**Product**

A 40 Gb/s passive copper stacking cable, about half a metre long, with a QSFP+ plug at each end.

**Who needs it**

Network teams who join two switches in one rack. They plug and unplug while the switches run, often with every neighbouring port full.

**Goals**
- Four lanes each way at 10 Gb/s, pairs of 100 ±5 ohm, both ends alike.
- Identifies itself to the switch as SFF-8436 asks.
- In and out with one hand and no tools.

**Must fit (SFF-8436, SFF-8661; mm)**
- Cage opening 18.65 × 8.8; inserted body 18.35 × 8.5, each ±0.1, and 52.4 long.
- Stop face for the cage's roof tab 4.2 behind the tip, in a recess at least 10.6 wide and 1.2 deep.
- Faces for the cage's two side flaps 29.6 ±0.1 behind the stop face.
- Contact edge 16.4 × 1.0, each ±0.1, with 38 pads at 0.8 pitch, 2.5 ahead of the stop face.
- The host's connector fills the cage's lower part forward of a point 2.9 behind the stop face.
- Ports 19 apart. Outside the cage, at most 3.4 above the inserted body.

**Targets**
- Reach: 450 to 550 mm between port faces.
- Apart from the cable, nothing stands out more than 80 mm from the port.
- Latched plug holds a 90 N pull on the cable.
- Insertion at most 40 N; release at most 30 N.
- Cable bends to a 35 mm radius.
- Whole cable at most 150 g.
- 50 matings, 0 to 70 °C, no radio leak that fails the switch.

**Business**
- 100,000 cables a year.
- Middle of the market: cost matters, but a dropped link costs the customer more.
- We are a cable-assembly firm with soldering, crimping, moulding and test lines. Suppliers offer machining, sheet metal, extrusion, casting, stamping, springs, circuit boards, plating, printing and stock hardware.

**Design reasoning**

Sizes are in mm. In each plug x runs back from the tip, y out from the centre, and z up from the underside of the inserted body.

## What the port leaves free

The standard fixes the front 52.4. Two narrow spaces decide the rest:

- **Beside the card:** (18.35 − 16.4) / 2 = 0.98 a side for wall and clearance.
- **Between neighbours:** 19 − 18.35 = 0.65. No finger reaches a plug's side.

The load cases are:

- **Cable pull:** 90 N is asked. I size for 125 N.
- **Pull on the grip:** 30 N.
- **Push on the card:** 40 N at most, if the connector took the whole insertion force.

## Four choices

| Question | Chosen | Alternatives, and why they lose |
|---|---|---|
| Housing | Two cast metal halves, one above the other | A folded sheet box needs added pieces for the ring's seat and the screw threads. Machining 400,000 halves a year costs too much cutting time. |
| Closing it | Two hooks at the nose, two screws at the rear | Four screws: an M1.6 thread doesn't fit in 0.98 beside the card. |
| Release | A slider drawn by a grip behind the plug | Side buttons can't be reached through 0.65. A lever that swings up for a fingertip leaves the 3.4 allowed above the body. |
| Holding the cable | A ring crimped on the braid | Shells that squeeze the jacket: at a friction of 0.3 they need 125 / (2 × 0.3) = 208 N, on soft plastic that creeps at 70 °C and with the pairs beneath. |

## A housing that hooks shut

The cover forms the nose, because the host's connector takes the space below it. The base's floor and sides start at x = 7.4, 0.3 behind the connector. A ramp 1 long and 0.5 deep leads its floor into the cage.

From the base a shelf reaches forward with two hooks, each 1.1 wide. They lie on ledges in the cover's nose windows. Their undersides are wedges that end 0.04 below the ledge's top, so the nose is drawn shut. Two M1.6 × 10 screws, 13.8 apart, close the rear. Each has 3.4 of thread in the base, 2.1 diameters.

From x = 34 to 58, lips 0.8 deep overlap the seam inside against radio leaks. A tooth on each side sets the cover lengthwise.

## Keeping the plug in, and letting it go

The cage's flaps catch shoulders at x = 33.8. A slot for the release finger splits each shoulder into lands with 2.6 of height in all. The flap can reach about 0.93 deep on them, so 125 N gives 62.5 / (2.6 × 0.93) = 26 MPa, an eighth of the roughly 210 MPa at which die-cast zinc yields at room temperature. A flap that reaches less deep, and 70 °C, are still to be worked out.

The slider is a U of 0.4 strip. Its arms run in side channels 0.68 deep, and its bridge passes under the base. In front each arm dips beneath the flap and ends in a 40° ramp. Pulled back, the ramp lifts the flap until it is flush with the plug's side. With the flap's end on the shoulder, that happens after 1.74 of the 2 mm stroke. A chamfer on the shoulder, 1 long and 0.35 deep, helps a flap that isn't quite flush to ride over.

Ears 10 long in recesses 12 long end the stroke both ways. The pull that draws out the plug also passes through them: 15 N on a flat of 0.8 × 0.4 is 47 MPa.

Two springs return the slider. With 0.3 wire, 1.7 mean diameter, 8.5 active coils and G = 70 GPa, the rate is 70,000 × 0.3⁴ / (8 × 1.7³ × 8.5) = 1.7 N/mm. They are fitted at 6 from 6.8 free, so together they give 2.7 N at rest and 9.5 N at full stroke. There they are 4.0 long, and solid at about 3.15.

The grip stands clear behind the boot, where a finger can reach it. It is 18.5 wide at most.

## Keeping the pull off the solder

The braid folds back over a steel sleeve on the jacket, and a copper ring is crimped over both. The braid, 0.25 thick, is squeezed to 0.15. At a friction of 0.2 over 5.5 of length, 125 N needs 125 / (0.2 × π × 6.75 × 5.5) = 5.4 MPa. I estimate that the crimp gives about 20 MPa, still to be tested.

Ring and sleeve bear on a wall in both shells, about 1.4 thick. On the 13.6 mm² of their metal that lies outside the wall's 6.2 hole, 125 N is 9 MPa. The ring can move 0.05, while the pairs lie about 0.5 slack, so no pull reaches the joints. The shells press 0.04 on each of two flats of the ring, which earths the braid.

## Card and pairs

Lugs in the base enter notches in the card with about 0.07 of play at each end, and take the connector's push: 20 / (0.55 × 0.8) = 45 MPa. The card lies on ledges under two ribs of the cover, in a gap of 1.1. The thickest card allowed just fills it, so the gap must grow by the shells' own tolerance.

Eight 30 AWG pairs fit a 6 mm jacket. A heavier gauge would lose less signal, but at half a metre I prefer the easier bend. An organiser spaces the pairs at the card. Each transmit lane meets the far end's receive lane, and the receive pairs change rows inside each plug, so both ends are alike.

## Pieces at 200,000 plugs a year

| Piece (per cable) | Material | Process | What it asks of the shape |
|---|---|---|---|
| Base, cover (2 each) | Zinc, nickel plated | Die casting | Draft; pockets open to the seam; a slide for the base's mouth |
| Slider (2) | Stainless steel 304, 0.4 | Progressive die | One thickness, inside bends of 0.4 |
| Spring (4) | Stainless steel 304 wire | Coiling | Closed ends |
| Pull tab (2) | TPU | Moulded over the slider's tails | Holes in the steel as keys |
| Sleeve (2) | Stainless steel 304, 0.3 | Blanked and wrapped | An open seam |
| Crimp ring (2) | Copper, tinned | Cut from 8 × 0.4 tube, crimped | Bore of 7.2 over 7.1 of braid |
| Boot (2) | TPE | Moulded on the jacket | Grooves that draw with the mould halves |
| Organiser (2) | PA6 | Injection moulding | Windows along the draw |
| Card (2) | FR4, four layers | Etched, routed, bevelled | Bare land where the potting mould shuts |
| Potting (2) | TPE hot melt | Low-pressure moulding | The organiser dams the melt |
| Label (2) | PET | Die cut | Rounded corners |

Bought: M1.6 × 10 screws with a locking patch, the bulk cable, and the card's identity memory and capacitors.

## Order of assembly

1. Mould the tab on the slider.
2. Thread the pairs through the organiser. Bring up sleeve and ring along the jacket, fold the braid back, crimp, and mould the boot.
3. Fit the card, solder, and pot the joints.
4. Slip the latch over the finished end and park it on the cable.
5. Tilt the card's tongue through the base's mouth, and lower the cable end into its seats.
6. Bring the latch forward, bridge under the base, and lower its arms into the channels.
7. Drop in the springs, hook the cover on at the nose, swing it shut and drive two screws.
8. Test and label.

## Check against the brief

| Target | Verdict |
|---|---|
| Lanes, 100 ±5 ohm, identity | To be tested, once the card's traces and memory are laid out |
| One hand, no tools | Met for pulling out: the tab is both grip and release. Pushing in is to be tested |
| Inserted body 18.35 × 8.5 × 52.4 | Met as drawn: behind the lead-ins, draft leaves the width between 18.26 and 18.35. The least allowed is 18.25, so real castings stay open |
| Stop recess | Met: 16.8 wide, 1.3 deep |
| Stop face to shoulders 29.6 ±0.1 | Met as drawn: 29.60 to 29.68 over the drafted faces, with 0.02 left for casting |
| Contact edge | Outline and position met; the pads aren't in the model yet |
| Clear of the host's connector | Met lengthwise, by 0.3; the nose's height over it is to be tested |
| Ports 19 apart | Met: 18.5 |
| 3.4 above the body | Housing met: 3.3. Tab missed: the slider's play of 0.15 up and down lets it tilt, which can lift the tab's rim to about 3.8 |
| Reach 450 to 550 | Met: about 480 |
| Stands out at most 80 | Met: 71.6 with the tab pulled |
| 90 N retention | To be tested; sized for 125 N |
| Insertion 40 N | To be tested |
| Release 30 N | To be tested; the springs take 9.5 N |
| 35 mm bend | To be tested |
| 150 g | To be weighed; estimate 120 g |
| 50 matings, 0 to 70 °C, radio leak | To be tested |
| Cost | Not costed |

The weak spots are tolerances, and they must be settled before release. Draft uses most of the allowance on the body's width and between stop face and shoulders. To centre both ranges, the body must grow about 0.05 wider and the shoulders move about 0.04 forward; the caster must then confirm that he can hold the rest. The tab's rim has 0.1 to spare in height, but the slider's tilt can lift it about 0.5, so it must be lowered by about 0.5. Full flap lift comes 0.26 before the end of the stroke, against which the tolerances of cage, shoulder and slider must be summed. The nose hooks and the ring's earth contact each depend on a 0.04 press on cast faces, which casting scatter can use up: both need a deeper press or a springy part.

design.py (build123d, millimetres) builds the pieces and their assembly, and ends with product, the parts list, where each made piece names the folder of its shop programs. Its other words: bodies: what moves as one, the first standing still; joins: how the copies of a body hold; joints: a tree, each at 0 in the pose drawn; stops: copies that meet at the end of a range; springs: their two ends; cables: drawn only; order: each copy with the way it comes from, and how far; show: about six seconds of the product at work; set: formed after fitting; yearly: how many are made in a year; spec: the ratings, loads, sizes and flows of such a product; tools: tool points with their payload.

FILE: design.py
"""40 Gb/s passive copper stacking cable with a QSFP+ plug at each end.
In a plug, x runs from the tip to the cable, and z = 0 is the underside of what enters the cage."""
from functools import cache
from math import copysign, cos, radians, sin, tan

from build123d import *


# QSFP module, SFF-8436 and SFF-8661
HALF, HEIGHT, BLOCK = 18.35 / 2, 8.5, 52.4
STOP = 4.2  # face that meets the tab in the cage's roof
SHOULDER = STOP + 29.6  # faces that the cage's flaps catch
MOUTH = STOP + 3.2  # floor and sides end before the host's connector
CARD_X, CARD_Z, CARD_W, CARD_T = STOP - 2.5, 2.25, 16.4, 1

# Shells
LENGTH, BOTTOM, TOP, SLOPE, EDGE = 71.5, -1.5, 11.8, 1, 0.3
AXIS = (BOTTOM + TOP) / 2  # the cable's height, and the seam behind the latch
SIDE_DRAFT, DRAFT, CARD_DRAFT = 0.6, 2, 1.5  # degrees: on what rides in the cage, inside, beside the card
BLEND, SHARP_R, LEAD_IN = 0.4, 0.2, 0.5
MOUTH_LEAD, SIDE_LEAD = (1, 0.5), (1, 0.15)  # long, deep: the floor and its corners enter the cage; the flaps ride from base to nose
RECESS_HALF, RECESS_Z, KEY_Y, KEY_END = 8.4, 7.2, 6.9, 20.5  # QSFP stop recess and key groove
NOSE_TAPER, NOSE_Z, NOSE_HALF = 3, 7.6, 8.8
WINDOW_X, WINDOW_Y = 2.5, (5.35, 6.85)
LIP_Z, LIP_END, HOOK_Z, HOOK_X, HOOK_PLAY, SHELF_HALF, YOKE_END = 5.1, 4, 5.7, 3.1, 0.2, 7.2, 9.4  # hooks at the nose
RAIL_Z, SEAM_Z, WAIST = 2, 6.5, 8.5  # side channels: lower edge, upper edge, floor
SLOT_X, SLOT_Z, POCKET_END, POCKET_Y = 30.5, 3.25, 46.5, 7.45  # latch pocket, and the slot through its shoulder
LEAD_OUT = (1, 0.35)  # long, deep: a flap that is lifted nearly flush rides over the shoulder
SCREW_X, SCREW_Y, SCREW_D, SCREW_L, CLEAR_D, SEAT_Z, COUNTERBORE = 62, 6.9, 1.6, 10, 1.8, 10.2, 4.5
THREAD_L, CORE_D = 3.4, 2.3  # under the thread the hole is cored
CARD_ROOM, CARD_ROOM_END, LEDGE_Y, SILL_Z, FLOOR_Z = 8.45, 29.8, 7.4, 1.1, 0.7
PAIR_ROOM, PAIR_ROOM_END, RING_ROOM, SADDLE, WALL, BLOCK_WALL = 6.6, 59, 5, 63.5, 0.9, 1.3
CARD_RIB, SEAM_LIP, TOOTH_X, LIP_W, LIP_H, LUG_H = (11, 25), (34, 58), (48, 51), 0.8, 0.8, 0.8
CARD_PLAY = 0.1  # over the card, so that the thickest one lets the shells shut
LABEL_X, LABEL_L, LABEL_W, LABEL_T, LABEL_R, LABEL_PLAY = 59.3, 11, 10, 0.1, 1, 0.6  # under the rear block, clear of the cage's earthing fingers
PLAY, FIT = 0.05, 0.15  # clearances: at what is soft or only seated; a side, between stiff pieces
PINCH = 0.04  # by which the shut shells press on hooks and ring

# Slider and springs
STRIP, BEND_R, STROKE = 0.4, 0.4, 2
ARM_Y, DIP_Y = 9.05 - STRIP / 2, POCKET_Y + PLAY + STRIP / 2  # middle of the strip
FINGER_X, CREST_L, BLADE_X, DIP_X, TAIL_END = 30.8, 0.8, 34.5, 41, 78
DIP_ANGLE, RAMP_ANGLE, TIP_ANGLE, CORNER = 25, 40, 25, 0.3  # the tip turns in, so that it can't stub on the cage's mouth
WING_END, WING_H = 37.6, 0.8  # wings run in grooves of both shells and hold the arm in
EAR_X, EAR_Z, TAIL_Z = (56, 66), 9.4, (4, 8)  # the ear ends the stroke both ways
TAIL_Y, TAIL_ANGLE = ARM_Y - 0.5, 25  # the tail steps in, to the middle of the tab's leg
BRIDGE_X, BRIDGE_Z = (66.5, 70.5), BOTTOM + PLAY
TANG_X, TANG_Y, TANG_Z, TANG_H, LANCE_X, LANCE_GAP, LANCE_R = 64.2, 6.6, 4.05, 1.4, (60.5, 65), 0.6, 0.25
HOLE_D, HOLES = 1.5, [(68.5, 1.5), (74, 6), (76.6, 6)]  # the last two key the tab
SPRING_D, SPRING_WIRE, SPRING_COILS, SPRING_FITTED, SPRING_FREE, SPRING_Y, SPRING_WALL = 2, 0.3, 8.5, 6, 6.8, 7.55, 6.35
SPRING_X = TANG_X + STRIP / 2

# Pull tab
TAB_X, ROOT_END, KNEE_X, GRIP_X, TAB_END = LENGTH + 0.5, 79, 85.5, 107.5, 122
ROOT_Z, HEEL, STRAP_Z, PANEL_Z, RIM_Z = (3.3, 9), (80.5, 8), (9.6, 11.2), 10.7, TOP
ROOT_HALF, GRIP_HALF, LEG_W, RIM_RISE, GRIP_R, OPENING_R, TAB_EDGE = 9.25, 9.1, 2, 5, 4.5, 3.5, 0.45  # ganged ports are 19 apart
PANEL_END, PANEL_HALF, PANEL_R, PANEL_SLOPE = 120, 7.2, 2.5, 20

# Cable, ring and boot
CABLE_D = 6
SLEEVE_L, SLEEVE_T, SLEEVE_SLIT = 5.5, 0.3, 0.1
RING_X, RING_L, RING_TUBE = 60.5, 6, (8, 0.4)
RING_AF, RING_R, CRIMP_D = 7.5, 2.3, 6.9  # as it leaves the die: the braid, 0.25 thick, is squeezed to 0.15 on the sleeve
SLEEVE_X = RING_X + RING_L - SLEEVE_L
FLANGE_X, FLANGE_D, NECK_D = (68.1, 69.9), 9.6, 7.9
BOOT_END, BOOT_D, BOOT_CORE, BOOT_EDGE = 97, (11, 9), 7.6, 1
GROOVE_X, GROOVE_PITCH, GROOVES, GROOVE_W, GROOVE_WEB = 77.5, 5, 3, 1, 3.4

# Card and what is soldered to it
CARD_L, BEVEL, NOTCH_X, NOTCH_L, NOTCH_Y, NOTCH_R = 24, 0.3, 12, 2.2, 7.1, 0.5
PARTS_END, PARTS_H = 17, 2  # room of the chips and capacitors, on both faces
PAIR_W, PAIR_H, WIRE_D, WIRE_PITCH = 1.7, 0.85, 0.25, 1
WIRE_X, FOIL_X, FAN_X, LAY_X = 19.5, 21.5, 30, (40, 50)
INNER_Y, OUTER_Y = 1.6, 4.8
DRAIN_Y = (INNER_Y + OUTER_Y) / 2  # two pairs share the ground land between them
LANES = {"1": (1.8, 0.5), "2": (1.8, -0.5), "3": (0.9, 1.45), "4": (0.9, -1.45)}  # y, z of the receive pair in the jacket; the transmit pair lies at -y
# Face of the card (1 is the top), y on it, and y, z at each LAY_X. Each pair lies about 0.5 slack, so that no pull reaches the solder
PAIRS = {"TX1": (1, -OUTER_Y, (-3, 5.5), (-1, 5)), "RX1": (-1, OUTER_Y, (3.5, 2), (1, 5)),
         "TX2": (-1, -OUTER_Y, (-4, 4), (-2, 3)), "RX2": (1, OUTER_Y, (4.5, 5.5), (3, 3.5)),
         "TX3": (1, -INNER_Y, (-1, 6.5), (-2, 6.5)), "RX3": (-1, INNER_Y, (2.5, 3.5), (0.5, 6.5)),
         "TX4": (-1, -INNER_Y, (-1.5, 3), (-2, 1.5)), "RX4": (1, INNER_Y, (0.5, 4), (0, 2))}
POT_X, POT_H = 18, 3.9
ORGANISER_X, ORGANISER_L, ORGANISER_W, ORGANISER_H, FORK_L, FORK_W, FORK_H = 26.7, 2.5, 12.6, 4, 2, 0.8, 2.4
CARD_MID = CARD_Z + CARD_T / 2
ROW_Z = (CARD_T + PAIR_H) / 2

PLUGS = [Pos(-14, 1, -BOTTOM) * Rot(0, 0, 122.5), Pos(36.5, 0.5, -BOTTOM) * Rot(0, 0, 68)]
LOOP = [(-91, 130, 105), (-86.5, 174, 65), (-42, 220, 27), (-4, 229, 0), (44, 213, -41), (80, 158, -72), (81, 121, -102)]  # x, y, heading

SIDES = (1, -1)
LEAN, OUTSIDE = tan(radians(SIDE_DRAFT)), 2 * HALF
LANCE_Z = (TANG_Z - TANG_H / 2 - LANCE_GAP, TANG_Z + TANG_H / 2 + LANCE_GAP)
ARM_Z = (RAIL_Z + FIT, SEAM_Z - FIT)
FINGER_Z = (SLOT_Z + FIT, AXIS - FIT)
CREST_Y = HALF - STRIP / 2  # the ramp lifts the cage's flap flush with the side
CREST_X = SHOULDER - (CREST_Y - DIP_Y) / tan(radians(RAMP_ANGLE))
WING_Z, GROOVE_Y = (ARM_Z[0] - WING_H, ARM_Z[1] + WING_H), DIP_Y + STRIP / 2 + FIT + PLAY
TAIL_PATH = [(LENGTH, ARM_Y), (LENGTH + (ARM_Y - TAIL_Y) / tan(radians(TAIL_ANGLE)), TAIL_Y), (TAIL_END, TAIL_Y)]
ARM_PATH = [(DIP_X, ARM_Y), (DIP_X - (ARM_Y - DIP_Y) / tan(radians(DIP_ANGLE)), DIP_Y), (SHOULDER, DIP_Y),
            (CREST_X, CREST_Y), (CREST_X - CREST_L, CREST_Y), (FINGER_X, CREST_Y - (CREST_X - CREST_L - FINGER_X) * tan(radians(TIP_ANGLE)))]
ARM_LOWER = [(FINGER_X, FINGER_Z[0]), (BLADE_X, FINGER_Z[0]), (BLADE_X, WING_Z[0]), (WING_END, WING_Z[0]), (WING_END, ARM_Z[0]), (BRIDGE_X[0], ARM_Z[0])]
ARM_UPPER = [(TAIL_END, TAIL_Z[1]), (EAR_X[1], TAIL_Z[1]), (EAR_X[1], EAR_Z), (EAR_X[0], EAR_Z), (EAR_X[0], ARM_Z[1]),
             (WING_END, ARM_Z[1]), (WING_END, WING_Z[1]), (BLADE_X, WING_Z[1]), (BLADE_X, FINGER_Z[1]), (FINGER_X, FINGER_Z[1])]
BEND_Z = BRIDGE_Z + STRIP + BEND_R
TAB_ROOT = Pos(TAB_X, 0, sum(TAIL_Z) / 2)
TAB_UNDERSIDE = [(ROOT_END, ROOT_Z[0]), HEEL, (KNEE_X, STRAP_Z[0]), (TAB_END + 1, STRAP_Z[0])]


def across(outline, half=OUTSIDE, y=0, blended=()):
    """A side outline (x, z), drawn out across the plug."""
    with BuildPart() as part:
        with BuildSketch(Plane.XZ.offset(-y)) as side:
            Polygon(*outline, align=None)
            for corner in blended:
                fillet(side.vertices().sort_by_distance(corner)[0], BLEND)
        extrude(amount=half, both=True)
    return part.part


def bar(x0, half, z0, z1, widest):
    """A bar from x0 rearward, whose sides lean in from the height where the die parts."""
    side = [(half - abs(z - widest) * LEAN, z) for z in (z0, widest, z1)]
    with BuildPart() as part:
        with BuildSketch(Plane.YZ.offset(x0)) as section:
            Polygon(*side, *[(-y, z) for y, z in side[::-1]], align=None)
            fillet([v for v in section.vertices() if abs(v.Y - widest) > 0.01], EDGE)
        extrude(amount=TAIL_END - x0)
    return part.part


def drafted(x0, x1, y0, y1, z0, z1, r=0.5, draft=DRAFT, blend=0):
    """A pocket or rib: its outline lies at z0, and it narrows toward z1, where its edges may be blended."""
    with BuildPart() as part:
        with BuildSketch(Plane(((x0 + x1) / 2, (y0 + y1) / 2, z0), (1, 0, 0), (0, 0, z1 - z0))):
            RectangleRounded(x1 - x0, abs(y1 - y0), r)
        extrude(amount=abs(z1 - z0), taper=draft)
        if blend:
            fillet(part.edges().group_by(Axis.Z)[-1 if z1 > z0 else 0], blend)
    return part.part


def room(x0, x1, half, z0, z1):
    return drafted(x0, x1, -half, half, z0, z1, 2 * BLEND, DRAFT, BLEND)


def rear(z, widest):
    return LENGTH - abs(z - widest) * LEAN, z


def side_ramps(x, lead, z0, z1, way=1):
    """Wedges to take off both sides of an edge at x. They run out rearward, or forward if way is -1."""
    long, deep = lead
    with BuildPart() as ramps:
        with BuildSketch(Plane.XY.offset(z0)):
            for s in SIDES:
                Polygon((x + 2 * way * long, s * (HALF + deep)), (x - way * long, s * (HALF - 2 * deep)), (x - way * long, s * OUTSIDE), align=None)
        extrude(amount=z1 - z0)
    return ramps.part


def shell_blank(side, widest):
    """Body and rear block, cut to one shell's side view, with the shoulders' lead-outs and the seats of ring and boot."""
    with BuildPart() as shell:
        add([bar(0, HALF, 0, HEIGHT, widest), bar(BLOCK, HALF, BOTTOM, TOP, widest)])
        add(side, mode=Mode.INTERSECT)
        add(side_ramps(SHOULDER, LEAD_OUT, RAIL_Z, SEAM_Z, -1), mode=Mode.SUBTRACT)
        with BuildSketch(Plane.YZ.offset(RING_X)) as saddle:  # saddle: it springs the ring between two flats, which earths the braid; the flanks are clear
            with Locations((0, AXIS)):
                RegularPolygon(RING_AF / 2 + FIT, 6, major_radius=False)
                Rectangle(OUTSIDE, RING_AF - 2 * PINCH, mode=Mode.INTERSECT)
            fillet([v for v in saddle.vertices() if abs(v.Y - AXIS) > 1], 2 * BLEND)
        extrude(amount=RING_L + PLAY, mode=Mode.SUBTRACT)
        with BuildSketch(Plane.XY.offset(AXIS)):  # jacket's bore and the boot's groove
            jacket, flange, neck = CABLE_D / 2 + 2 * PLAY, FLANGE_D / 2 + 2 * PLAY, NECK_D / 2
            Polygon((RING_X, 0), (TAIL_END, 0), (TAIL_END, neck), (FLANGE_X[1] + 3 * PLAY, neck), (FLANGE_X[1] + PLAY, flange),
                    (FLANGE_X[0] - PLAY, flange), (FLANGE_X[0] - 4 * PLAY, jacket), (RING_X, jacket), align=None)
        revolve(axis=Axis((0, 0, AXIS), (1, 0, 0)), mode=Mode.SUBTRACT)
    return shell.part


def cover_channels():
    """Room for the slider's arms, ears and tails in the cover's sides."""
    ear, tail, stop = EAR_Z + FIT, TAIL_Z[1] + FIT, EAR_X[1] + STROKE
    with BuildPart() as channels:
        add(across([(SHOULDER, RAIL_Z), (TAIL_END, RAIL_Z), (TAIL_END, tail), (stop, tail), (stop, ear), (EAR_X[0], ear),
                    (EAR_X[0], SEAM_Z), (SHOULDER, SEAM_Z)]))
        add(bar(0, WAIST, 0, TOP, ear), mode=Mode.SUBTRACT)
    return channels.part


def latch_pocket(s, x0, x1, z, y=OUTSIDE):
    return drafted(x0, x1, s * POCKET_Y, s * y, AXIS, z, SHARP_R, SIDE_DRAFT)


def hook_windows():
    return [drafted(WINDOW_X, STOP, s * WINDOW_Y[0], s * WINDOW_Y[1], HEIGHT, HOOK_Z, SHARP_R) for s in SIDES]


def make_base():
    long, deep = MOUTH_LEAD
    outline = [(MOUTH, deep), (MOUTH + long * (1 - BOTTOM / deep), BOTTOM), rear(BOTTOM, RAIL_Z), rear(RAIL_Z, RAIL_Z), rear(AXIS, RAIL_Z),
               (SLOT_X, AXIS), (SLOT_X, SEAM_Z), (MOUTH, SEAM_Z)]
    strap = BRIDGE_X[0] - 2 * FIT
    with BuildPart() as channels:
        add(across([(SHOULDER, RAIL_Z), (strap, RAIL_Z), (strap - 2 * PLAY, BOTTOM), (TAIL_END, BOTTOM), (TAIL_END, TOP), (SHOULDER, TOP)]))
        add(bar(0, WAIST, BRIDGE_Z + STRIP + FIT, TOP, RAIL_Z), mode=Mode.SUBTRACT)
    with BuildPart() as base:
        add(shell_blank(across(outline), RAIL_Z))
        add([channels.part, side_ramps(MOUTH, MOUTH_LEAD, BOTTOM, RAIL_Z), side_ramps(MOUTH, SIDE_LEAD, BOTTOM, TOP)], mode=Mode.SUBTRACT)
        # Rooms for card, pairs and ring
        add([drafted(0, CARD_ROOM_END, -CARD_ROOM, CARD_ROOM, SEAM_Z, CARD_Z, draft=CARD_DRAFT),
             room(0, POT_X, LEDGE_Y, CARD_Z, SILL_Z),
             room(YOKE_END, CARD_ROOM_END - 3 * PLAY, LEDGE_Y, CARD_Z, FLOOR_Z),
             room(ORGANISER_X, PAIR_ROOM_END, PAIR_ROOM + PLAY, SEAM_Z, WALL),
             room(BLOCK + BLOCK_WALL, SADDLE, RING_ROOM, AXIS, BOTTOM + BLOCK_WALL)], mode=Mode.SUBTRACT)
        # Yoke over the card, with a shelf that carries the hooks. These are wedges, and draw the nose shut; the shelf has room to spring
        add([across([(MOUTH, LIP_Z), (YOKE_END, LIP_Z), (YOKE_END, SEAM_Z), (MOUTH, SEAM_Z)], CARD_ROOM + PLAY),
             across([(STOP, LIP_Z + FIT), (MOUTH, LIP_Z), (MOUTH, SEAM_Z), (STOP, SEAM_Z - FIT)], SHELF_HALF)])
        hook = [(HOOK_X, SEAM_Z - FIT), (HOOK_X, HOOK_Z + PLAY), (LIP_END, HOOK_Z - PINCH), (STOP, HOOK_Z - PINCH), (STOP, SEAM_Z - FIT)]
        lug = CARD_X + NOTCH_X - NOTCH_L / 2
        for s in SIDES:
            add(across(hook, (WINDOW_Y[1] - WINDOW_Y[0]) / 2 - HOOK_PLAY, s * sum(WINDOW_Y) / 2))
            add(drafted(lug + PLAY, lug + NOTCH_L - PLAY, s * (NOTCH_Y + PLAY), s * (CARD_ROOM + EDGE), FLOOR_Z, CARD_Z + LUG_H,
                        draft=SIDE_DRAFT))  # lug in the card's notch
            add([latch_pocket(s, SHOULDER, POCKET_END, RAIL_Z), latch_pocket(s, SLOT_X, BLADE_X, SLOT_Z),
                 latch_pocket(s, SHOULDER, POCKET_END, WING_Z[0] - FIT, GROOVE_Y)], mode=Mode.SUBTRACT)
            add(drafted(TOOTH_X[0] - PLAY, TOOTH_X[1] + PLAY, s * RING_ROOM, s * OUTSIDE, AXIS, AXIS - LIP_H - PLAY), mode=Mode.SUBTRACT)  # for the cover's tooth
            add(drafted(TANG_X - STRIP, SPRING_X + SPRING_FITTED + PLAY, s * SPRING_WALL, s * OUTSIDE, AXIS, 2 * TANG_Z - AXIS, SHARP_R, CARD_DRAFT),
                mode=Mode.SUBTRACT)  # spring pocket
        with BuildSketch(Plane.XY.offset(BOTTOM)):  # label recess
            with Locations((LABEL_X, 0)):
                RectangleRounded(LABEL_L + LABEL_PLAY, LABEL_W + LABEL_PLAY, LABEL_R)
        extrude(amount=LABEL_T + PLAY, mode=Mode.SUBTRACT)
        with Locations(*[(SCREW_X, s * SCREW_Y, AXIS) for s in SIDES]):
            Hole(SCREW_D / 2)
        with BuildSketch(Plane.XY.offset(BOTTOM)):
            with Locations(*[(SCREW_X, s * SCREW_Y) for s in SIDES]):
                Circle(CORE_D / 2)
        extrude(amount=AXIS - BOTTOM - THREAD_L, taper=DRAFT, mode=Mode.SUBTRACT)
    return base.part

def make_cover():
    step, cheek, brow = SLOT_X + FIT + PLAY, MOUTH - FIT, (BLOCK + SLOPE, TOP)
    outline = [(0, LIP_Z + LEAD_IN), (LEAD_IN, LIP_Z), (cheek, LIP_Z), (cheek, SEAM_Z), (step, SEAM_Z), (step, AXIS), rear(AXIS, SEAM_Z), rear(SEAM_Z, SEAM_Z),
               rear(TOP, SEAM_Z), brow, (BLOCK, HEIGHT), (NOSE_TAPER, HEIGHT), (0, NOSE_Z)]
    inside, rib_z = PAIR_ROOM - LIP_W - PLAY, CARD_Z + CARD_T + CARD_PLAY
    with BuildPart() as cover:
        add(shell_blank(across(outline, blended=[brow]), SEAM_Z))
        add(cover_channels(), mode=Mode.SUBTRACT)
        # Nose: tapered sides that run flush up to the base, stop recess, key groove, windows for the base's hooks
        add([side_ramps(0, (NOSE_TAPER, HALF - NOSE_HALF), 0, HEIGHT), side_ramps(cheek, SIDE_LEAD, 0, SEAM_Z, -1)], mode=Mode.SUBTRACT)
        add([drafted(-1, STOP, -RECESS_HALF, RECESS_HALF, HEIGHT, RECESS_Z), drafted(-1, KEY_END, KEY_Y, RECESS_HALF, HEIGHT, RECESS_Z), *hook_windows()],
            mode=Mode.SUBTRACT)
        # Rooms
        add([drafted(LIP_END, YOKE_END, -SHELF_HALF - HOOK_PLAY, SHELF_HALF + HOOK_PLAY, LIP_Z, SEAM_Z, SHARP_R),
             room(MOUTH, PAIR_ROOM_END, inside, AXIS, HEIGHT - WALL),
             room(BLOCK + SLOPE + BLOCK_WALL, PAIR_ROOM_END, inside, AXIS, TOP - BLOCK_WALL),
             room(BLOCK + SLOPE + 2 * BLOCK_WALL, SADDLE, RING_ROOM, AXIS, SEAT_Z - WALL)], mode=Mode.SUBTRACT)
        for s in SIDES:
            add([latch_pocket(s, SHOULDER, POCKET_END, SEAM_Z), latch_pocket(s, SHOULDER, POCKET_END, WING_Z[1] + FIT, GROOVE_Y)], mode=Mode.SUBTRACT)
            # Rib and lip overlap the seam and place the cover sideways, the tooth lengthwise; the rib keeps the card on its ledge
            add([drafted(*CARD_RIB, s * NOTCH_Y, s * (CARD_ROOM - PLAY), SEAM_Z, rib_z, EDGE),
                 drafted(*SEAM_LIP, s * inside, s * (inside + LIP_W), AXIS, AXIS - LIP_H, EDGE),
                 drafted(*TOOTH_X, s * inside, s * (WAIST - FIT), AXIS, AXIS - LIP_H, EDGE)])
            add(drafted(SCREW_X - COUNTERBORE / 2, SCREW_X + COUNTERBORE / 2, s * (SCREW_Y - COUNTERBORE / 2), s * OUTSIDE, TOP, SEAT_Z, COUNTERBORE / 2 - PLAY),
                mode=Mode.SUBTRACT)
        with Locations(*[(SCREW_X, s * SCREW_Y, SEAT_Z) for s in SIDES]):
            Hole(CLEAR_D / 2)
    return cover.part


def bent_strip(path, z0, z1):
    with BuildPart() as part:
        with BuildSketch(Plane.XY.offset(z0)):
            with BuildLine():
                FilletPolyline(*path, radius=BEND_R + STRIP / 2)
            trace(line_width=STRIP)
        extrude(amount=z1 - z0)
    return part.part


@cache
def make_slider():
    """Two arms on a bridge. Each dips under the cage's flap and ends in a ramp that lifts it."""
    foot = [(BRIDGE_X[0], BEND_Z), (BRIDGE_X[1], BEND_Z)]
    with BuildPart() as slider:
        with BuildSketch(Plane.XZ) as side:
            Polygon(*ARM_LOWER, *foot, (BRIDGE_X[1], TAIL_Z[0]), (TAIL_END, TAIL_Z[0]), *ARM_UPPER, align=None)
            fillet([v for v in side.vertices() if FINGER_X + 1 < v.X < TAIL_END - 1 and v.Y > 0], CORNER)
            with Locations((sum(LANCE_X) / 2, TANG_Z)):
                RectangleRounded(LANCE_X[1] - LANCE_X[0], LANCE_Z[1] - LANCE_Z[0], LANCE_R, mode=Mode.SUBTRACT)
            with Locations(*HOLES):
                Circle(HOLE_D / 2, mode=Mode.SUBTRACT)
        extrude(amount=-OUTSIDE)
        add(bent_strip(TAIL_PATH[::-1] + ARM_PATH, BOTTOM, TOP), mode=Mode.INTERSECT)
        add(bent_strip([(LANCE_X[1], ARM_Y), (TANG_X, ARM_Y), (TANG_X, TANG_Y)], TANG_Z - TANG_H / 2, TANG_Z + TANG_H / 2))  # spring tang
        with BuildSketch(Plane.YZ.offset(BRIDGE_X[0])):  # bridge under the base
            with BuildLine():
                middle = BRIDGE_Z + STRIP / 2
                FilletPolyline((0, middle), (ARM_Y, middle), (ARM_Y, BEND_Z + STRIP), radius=BEND_R + STRIP / 2)
            trace(line_width=STRIP)
        extrude(amount=BRIDGE_X[1] - BRIDGE_X[0])
        mirror(about=Plane.XZ)
    return slider.part


def tab_body():
    """The tab's outside, about the middle of its root."""
    half = [(TAB_END, GRIP_HALF), (KNEE_X, ROOT_HALF), (LENGTH, ROOT_HALF), (LENGTH, ROOT_HALF - LEG_W), (GRIP_X, GRIP_HALF - LEG_W)]
    with BuildPart() as tab:
        with BuildSketch(Plane.XY.offset(TAIL_Z[1])) as plan:
            Polygon(*half, *[(x, -y) for x, y in half[::-1]], align=None)
            fillet(plan.vertices().group_by(Axis.X)[-1], GRIP_R)
            fillet([v for v in plan.vertices() if abs(v.X - GRIP_X) < 0.01], OPENING_R)
        extrude(amount=TOP - TAIL_Z[0], taper=SIDE_DRAFT)
        mirror(about=Plane.XY.offset(TAIL_Z[1]))
        add(across([(TAB_X + PLAY, ROOT_Z[0]), *TAB_UNDERSIDE, (TAB_END + 1, RIM_Z), (GRIP_X + RIM_RISE, RIM_Z), (GRIP_X, STRAP_Z[1]), (KNEE_X, STRAP_Z[1]),
                    (TAB_X + PLAY, ROOT_Z[1]), (TAB_X, TAIL_Z[1])]), mode=Mode.INTERSECT)
        add(drafted(KNEE_X, PANEL_END, -PANEL_HALF, PANEL_HALF, RIM_Z, PANEL_Z, PANEL_R, PANEL_SLOPE, BLEND), mode=Mode.SUBTRACT)  # thumb panel
        top = [f for f in tab.faces() if f.normal_at().Z > 0.95 and abs(f.center().Z - PANEL_Z) > 0.01]
        flanks = [e for f in tab.faces() if abs(f.normal_at().Z) < 0.1 and f.center().X > TAB_X + 1 for e in f.edges()]
        fillet([e for f in top for e in f.edges() if e in flanks], TAB_EDGE)
    return TAB_ROOT.inverse() * tab.part


def make_pull_tab():
    with BuildPart() as tab:
        add(tab_body())
        add(TAB_ROOT.inverse() * make_slider(), mode=Mode.SUBTRACT)
    return tab.part


def make_spring():
    with BuildPart() as spring:
        with BuildSketch():
            Circle(SPRING_D / 2)
            Circle(SPRING_D / 2 - SPRING_WIRE, mode=Mode.SUBTRACT)
        extrude(amount=SPRING_FITTED)
    return spring.part


def make_boot():
    start, bore = LENGTH + 2 * PLAY, CABLE_D / 2
    stations = [GROOVE_X + k * GROOVE_PITCH for k in range(GROOVES)]
    reach = BOOT_D[0] / 2
    with BuildPart() as grooves:  # staggered: at the sides, then above and below
        for plane, shift in ((Plane.XY, 0), (Plane.XZ, GROOVE_PITCH / 2)):
            with BuildSketch(plane):
                with Locations(*[(x + shift, s * (GROOVE_WEB + reach) / 2) for x in stations for s in SIDES]):
                    SlotOverall(reach, GROOVE_W, rotation=90)
            extrude(amount=reach, both=True)
        Cylinder(BOOT_CORE / 2, 2 * BOOT_END, rotation=(0, 90, 0), mode=Mode.SUBTRACT)
    with BuildPart() as boot:
        with BuildSketch() as profile:
            Polygon((FLANGE_X[0], bore), (BOOT_END, bore), (BOOT_END, BOOT_D[1] / 2), (start, BOOT_D[0] / 2), (start, NECK_D / 2),
                    (FLANGE_X[1], NECK_D / 2), (FLANGE_X[1], FLANGE_D / 2), (FLANGE_X[0], FLANGE_D / 2), align=None)
            fillet(profile.vertices().group_by(Axis.X)[-1].sort_by(Axis.Y)[-1], BOOT_EDGE)
        revolve(axis=Axis.X)
        add(grooves.part, mode=Mode.SUBTRACT)
    return boot.part


def make_crimp_ring():
    with BuildPart() as ring:
        with BuildSketch(Plane.YZ) as section:
            RegularPolygon(RING_AF / 2, 6, major_radius=False)
            fillet(section.vertices(), RING_R)
            Circle(CRIMP_D / 2, mode=Mode.SUBTRACT)
        extrude(amount=RING_L)
    return ring.part


def make_sleeve():
    """A rolled ring on the jacket. The braid folds back over it, and it bears the crimp, so that the pairs aren't crushed."""
    with BuildPart() as sleeve:
        with BuildSketch(Plane.YZ):
            Circle(CABLE_D / 2 + SLEEVE_T)
            Circle(CABLE_D / 2, mode=Mode.SUBTRACT)
            Rectangle(SLEEVE_SLIT, CABLE_D, align=(Align.CENTER, Align.MAX), mode=Mode.SUBTRACT)
        extrude(amount=SLEEVE_L)
    return sleeve.part


def make_paddle_card():
    """QSFP card edge: 16.4 x 1, bevelled on both faces and at the corners."""
    with BuildPart() as card:
        Box(CARD_L, CARD_W, CARD_T, align=(Align.MIN, Align.CENTER, Align.MIN))
        chamfer(card.faces().sort_by(Axis.X)[0].edges(), BEVEL)
        with BuildSketch():
            with Locations(*[(NOTCH_X, s * (NOTCH_Y + NOTCH_L)) for s in SIDES]):
                RectangleRounded(NOTCH_L, 2 * NOTCH_L, NOTCH_R)
        extrude(amount=CARD_T, mode=Mode.SUBTRACT)
    return card.part


def twinax(name):
    """One pair, from its lands on the card to its place in the jacket, with two conductors and a drain."""
    (s, y, *lay), (in_y, in_z) = PAIRS[name], LANES[name[-1]]
    face, row, aside = CARD_MID + s * CARD_T / 2, CARD_MID + s * ROW_Z, copysign(DRAIN_Y, y) - y
    wire = [(WIRE_X, face), (FOIL_X, face), (FOIL_X, row + s * WIRE_D / 2), (WIRE_X + 1, face + s * WIRE_D), (WIRE_X, face + s * WIRE_D)]
    with BuildPart() as part:
        with BuildSketch(Plane((FAN_X, y, row), (0, 1, 0), (1, 0, 0))) as foil:
            RectangleRounded(PAIR_W, PAIR_H, WIRE_D / 2)
        extrude(amount=FOIL_X - FAN_X)
        add([across(wire, WIRE_D / 2, y + k * WIRE_PITCH / 2) for k in SIDES])
        with BuildSketch(Plane.XY.offset(face)):  # the drain is led round to the foil's side
            with BuildLine():
                land = y + aside - copysign(WIRE_D, aside)
                FilletPolyline((FOIL_X + WIRE_D, y), (FOIL_X + WIRE_D, land), (WIRE_X, land), radius=WIRE_D)
            trace(line_width=WIRE_D)
        extrude(amount=s * WIRE_D)
        with BuildLine():
            path = Spline((FAN_X, y, row), *[(x, *spot) for x, spot in zip(LAY_X, lay)], (RING_X, copysign(in_y, y), AXIS + in_z), tangents=[(1, 0, 0)] * 2)
        sweep(foil.sketch, path, normal=(1, 0, 0))
    return part.part


@cache
def make_cable_end():
    """The bulk cable where it lies in a plug: jacket, folded-back braid and eight pairs. Seen from the far plug the bundle is mirrored,
    so a lane's two pairs lie mirrored in the jacket, and in each plug the four receive pairs change rows. No pair is twisted, which keeps its polarity."""
    jacket, sleeve, braid, back = CABLE_D / 2, CABLE_D / 2 + SLEEVE_T, CRIMP_D / 2, RING_X + RING_L
    with BuildPart() as end:
        with BuildSketch(Plane.XY.offset(AXIS)):
            Polygon((RING_X, 0), (BOOT_END, 0), (BOOT_END, jacket), (SLEEVE_X, jacket), (SLEEVE_X, sleeve), (back, sleeve), (back, braid), (RING_X, braid), align=None)
        revolve(axis=Axis((0, 0, AXIS), (1, 0, 0)))
        add([twinax(name) for name in PAIRS])
    return end.part


def make_organiser():
    """A block with a window for each pair, which dams the melt. Two forks take the card's rear edge."""
    with BuildPart() as organiser:
        with BuildSketch(Plane.YZ):
            RectangleRounded(ORGANISER_W, ORGANISER_H, SHARP_R)
            with Locations(*[(y, s * ROW_Z) for s, y, *_ in PAIRS.values()]):
                RectangleRounded(PAIR_W, PAIR_H, WIRE_D / 2, mode=Mode.SUBTRACT)
        extrude(amount=ORGANISER_L)
        with BuildSketch(Plane.XZ):
            Rectangle(FORK_L, FORK_H, align=(Align.MAX, Align.CENTER))
            with Locations((CARD_X + CARD_L - ORGANISER_X, 0)):
                Rectangle(FORK_L, CARD_T, align=(Align.MAX, Align.CENTER), mode=Mode.SUBTRACT)
        fork = extrude(amount=FORK_W / 2, both=True, mode=Mode.PRIVATE)
        with Locations(*[(0, s * DRAIN_Y) for s in SIDES]):
            add(fork)
    return organiser.part


def make_potting():
    with BuildPart() as potting:
        for s in SIDES:
            add(drafted(POT_X, ORGANISER_X + 1, -ORGANISER_W / 2, ORGANISER_W / 2, CARD_MID, CARD_MID + s * POT_H / 2))
        split(bisect_by=Plane.YZ.offset(ORGANISER_X), keep=Keep.BOTTOM)
        add([Pos(CARD_X, 0, CARD_Z) * make_paddle_card(), make_cable_end(), Pos(ORGANISER_X, 0, CARD_MID) * make_organiser()], mode=Mode.SUBTRACT)
    return potting.part


def make_label():
    with BuildPart() as label:
        with BuildSketch():
            RectangleRounded(LABEL_L, LABEL_W, LABEL_R)
        extrude(amount=LABEL_T)
    return label.part


def make_screw():
    """ISO 7045 M1.6, cross recess."""
    head, high, rim, cross, root, slot = 3.2, 1.3, 0.55, 0.9, 0.3, 0.4
    with BuildPart() as screw:
        Cylinder(head / 2, high, align=(Align.CENTER, Align.CENTER, Align.MIN))
        fillet(screw.edges().sort_by(Axis.Z)[-1], high - rim)
        Cylinder(SCREW_D / 2, SCREW_L, align=(Align.CENTER, Align.CENTER, Align.MAX))
        for turn in (0, 90):
            add(Rot(0, 0, turn) * across([(-cross, high), (-root, high - cross), (root, high - cross), (cross, high)], slot / 2), mode=Mode.SUBTRACT)
    return screw.part


if __name__ == "__main__":
    base, cover, slider, tab, spring, screw = make_base(), make_cover(), make_slider(), make_pull_tab(), make_spring(), make_screw()
    end, sleeve, ring, boot = make_cable_end(), make_sleeve(), make_crimp_ring(), make_boot()
    card, organiser, potting, label = make_paddle_card(), make_organiser(), make_potting(), make_label()
    assembly = Compound(children=[
        *[plug * base for plug in PLUGS],  # Base
        *[plug * cover for plug in PLUGS],  # Cover
        *[plug * Pos(SCREW_X, s * SCREW_Y, SEAT_Z) * screw for plug in PLUGS for s in SIDES],  # Screw
        *[plug * slider for plug in PLUGS],  # Slider
        *[plug * TAB_ROOT * tab for plug in PLUGS],  # Pull tab
        *[plug * Pos(SPRING_X, s * SPRING_Y, TANG_Z) * Rot(0, 90, 0) * spring for plug in PLUGS for s in SIDES],  # Spring
        *[plug * end for plug in PLUGS],  # Cable end
        *[plug * Pos(SLEEVE_X, 0, AXIS) * sleeve for plug in PLUGS],  # Sleeve
        *[plug * Pos(RING_X, 0, AXIS) * ring for plug in PLUGS],  # Crimp ring
        *[plug * Pos(0, 0, AXIS) * boot for plug in PLUGS],  # Boot
        *[plug * Pos(ORGANISER_X, 0, CARD_MID) * organiser for plug in PLUGS],  # Organiser
        *[plug * Pos(CARD_X, 0, CARD_Z) * card for plug in PLUGS],  # Paddle card
        *[plug * potting for plug in PLUGS],  # Potting
        *[plug * Pos(LABEL_X, 0, BOTTOM + PLAY) * label for plug in PLUGS],  # Label
    ])


def at(n, x, y, z):
    """A point of plug n."""
    return list((PLUGS[n - 1] * Pos(x, y, z)).position)


def way(n, x, y, z):
    return list(Vector(at(n, x, y, z)) - PLUGS[n - 1].position)


def pair(name, n):
    return [f"{name}-{2 * n - 1}", f"{name}-{2 * n}"]


def steps(n):
    """How plug n goes together."""
    up, back, front, nose_down, tilt = [0, 0, 1], way(n, 1, 0, 0), way(n, -1, 0, 0), way(n, 0, -1, 0), 12
    return [
        {"group": f"latch {n}", "steps": [{"put": [f"Slider-{n}"]}, {"put": [f"Pull tab-{n}"], "from": back, "travel": 10}]},  # moulded on the tails
        {"group": f"end {n}", "steps": [
            {"put": [f"Organiser-{n}"]},
            {"put": [f"Cable end-{n}"], "in_place": "threaded"},  # pair by pair, before the drains are bent aside
            {"put": [f"Sleeve-{n}"], "from": back, "travel": 40},  # the braid is folded over it afterwards
            {"put": [f"Crimp ring-{n}"], "from": back, "travel": 40},
            {"put": [f"Boot-{n}"], "from": back, "travel": 32},  # moulded on the jacket
            {"put": [f"Paddle card-{n}"], "from": front, "travel": 10},
            {"put": [f"Potting-{n}"], "in_place": "poured"}]},
        {"put": [f"Base-{n}"], "from": up, "travel": 20},
        {"put": [f"@end {n}"], "turn": {"at": at(n, MOUTH, 0, CARD_Z), "axis": nose_down, "angle": tilt},
         "path": [way(n, 8.5 * cos(radians(tilt)), 0, 8.5 * sin(radians(tilt))), [0, 0, 15]]},
        # The latch has been slipped over the finished end, card on edge. It comes forward along the cable, arms raised, with its soft grip on the jacket
        {"put": [f"@latch {n}"], "turn": {"at": at(n, BRIDGE_X[0], 0, BRIDGE_Z + STRIP), "axis": nose_down, "angle": -4.5},
         "path": [way(n, LENGTH - BRIDGE_X[0] + FIT, 0, 0), [0, 0, 1.7], way(n, 40, 0, 0)]},
        {"put": pair("Spring", n), "from": up, "travel": 10},
        {"put": [f"Cover-{n}"], "turn": {"at": at(n, LIP_END, 0, HOOK_Z), "axis": nose_down, "angle": 6}, "path": [way(n, -1.2, 0, 0), [0, 0, 15]]},
        {"put": pair("Screw", n), "from": up, "travel": 14},
        {"put": [f"Label-{n}"], "from": [0, 0, -1], "travel": 5}]


ENDS = (1, 2)
product = {
    "name": "40G QSFP+ passive copper stacking cable, 0.5 m",
    "yearly": 100000,

    "pieces": {
        "Base": {"folder": "base", "material": "zinc", "finish": "nickel",
                 "threads": [{"male": False, "d": SCREW_D, "pitch": 0.35, "from": [SCREW_X, s * SCREW_Y, AXIS], "to": [SCREW_X, s * SCREW_Y, AXIS - THREAD_L]} for s in SIDES]},
        "Cover": {"folder": "cover", "material": "zinc", "finish": "nickel"},
        "Screw": {"bought": f"ISO7045 M{SCREW_D}x{SCREW_L}"},  # with a locking patch on its thread
        "Slider": {"folder": "slider", "material": "stainless steel 304", "finish": "stainless steel"},
        "Pull tab": {"folder": "pull_tab", "material": "TPU", "finish": "black plastic"},  # a hard grade, about 60 Shore D
        "Spring": {"folder": "spring", "material": "stainless steel 304", "finish": "stainless steel"},
        # Both ends and the loop under "cables" are one length of cable, of copper, foil and plastics
        "Cable end": {"bought": "twinax cable, 8 shielded pairs 30 AWG, 100 ohm, braid, 6 mm PVC jacket: its stripped end", "material": "copper", "finish": "black plastic", "grams": 4},
        "Sleeve": {"folder": "sleeve", "material": "stainless steel 304", "finish": "stainless steel"},
        "Crimp ring": {"folder": "crimp_ring", "material": "copper", "finish": "tin", "set": True},
        "Boot": {"folder": "boot", "material": "TPE", "finish": "black rubber"},
        "Organiser": {"folder": "organiser", "material": "PA6", "finish": "white plastic"},
        "Paddle card": {"folder": "paddle_card", "material": "FR4", "finish": "green plastic"},
        "Potting": {"folder": "potting", "material": "TPE", "finish": "#c8902c plastic"},
        "Label": {"folder": "label", "material": "PET", "finish": "white plastic"}},
    "bodies": {"frame": ["Base-1"], **{f"latch {n}": [f"Slider-{n}", f"Pull tab-{n}"] for n in ENDS}},  # the cable bends, so each plug is a body of its own
    "joins": [[f"{a}-{n}", f"{b}-{n}", how] for n in ENDS for a, b, how in (
        ("Pull tab", "Slider", "overmould"), ("Crimp ring", "Cable end", "crimp"), ("Sleeve", "Cable end", "crimp"), ("Boot", "Cable end", "overmould"),
        ("Cable end", "Paddle card", "solder"), ("Potting", "Paddle card", "overmould"), ("Potting", "Cable end", "overmould"), ("Potting", "Organiser", "overmould"),
        ("Label", "Base", "glue"))],
    "joints": [{"name": f"release {n}", "type": "slide", "on": "frame", "moves": f"latch {n}", "at": at(n, TANG_X, 0, TANG_Z), "axis": way(n, 1, 0, 0),
                "range": [0, STROKE]} for n in ENDS],
    "stops": [{"joint": f"release {n}", "at": end_of, "between": [f"Slider-{n}", f"Cover-{n}"]} for n in ENDS for end_of in (0, STROKE)],
    "springs": [{"copy": copy, "from": [f"latch {n}", at(n, SPRING_X, s * SPRING_Y, TANG_Z)], "to": ["frame", at(n, SPRING_X + SPRING_FITTED, s * SPRING_Y, TANG_Z)]}
                for n in ENDS for copy, s in zip(pair("Spring", n), SIDES)],
    "cables": [{"d": CABLE_D, "finish": "black rubber", "through": [
        *[["frame", at(1, x, 0, AXIS), way(1, 1, 0, 0)] for x in (RING_X, BOOT_END)],
        *[["frame", [x, y, CABLE_D / 2], [cos(radians(a)), sin(radians(a)), 0]] for x, y, a in LOOP],
        *[["frame", at(2, x, 0, AXIS), way(2, -1, 0, 0)] for x in (BOOT_END, RING_X)]]}],
    "order": [step for n in ENDS for step in steps(n)],
    "show": [{"move": {f"release {n}": to}, "seconds": 1.5} for n in ENDS for to in (STROKE, 0)],
    "spec": {"mates": [["Cover-1", "QSFP module"]],
             "swap": {"pull": way(1, 1, 0, 0), "grip": "Pull tab-1", "release": "release 1", "tools": False},
             "loads": [{"on": "Pull tab-1", "newtons": 30, "way": way(1, 1, 0, 0), "at": at(1, PANEL_END, 0, PANEL_Z)},
                       {"on": "Cable end-1", "newtons": 125, "way": way(1, 1, 0, 0), "at": at(1, BOOT_END, 0, AXIS)}],
             "volts": 3.3, "watts": 0.04},
}
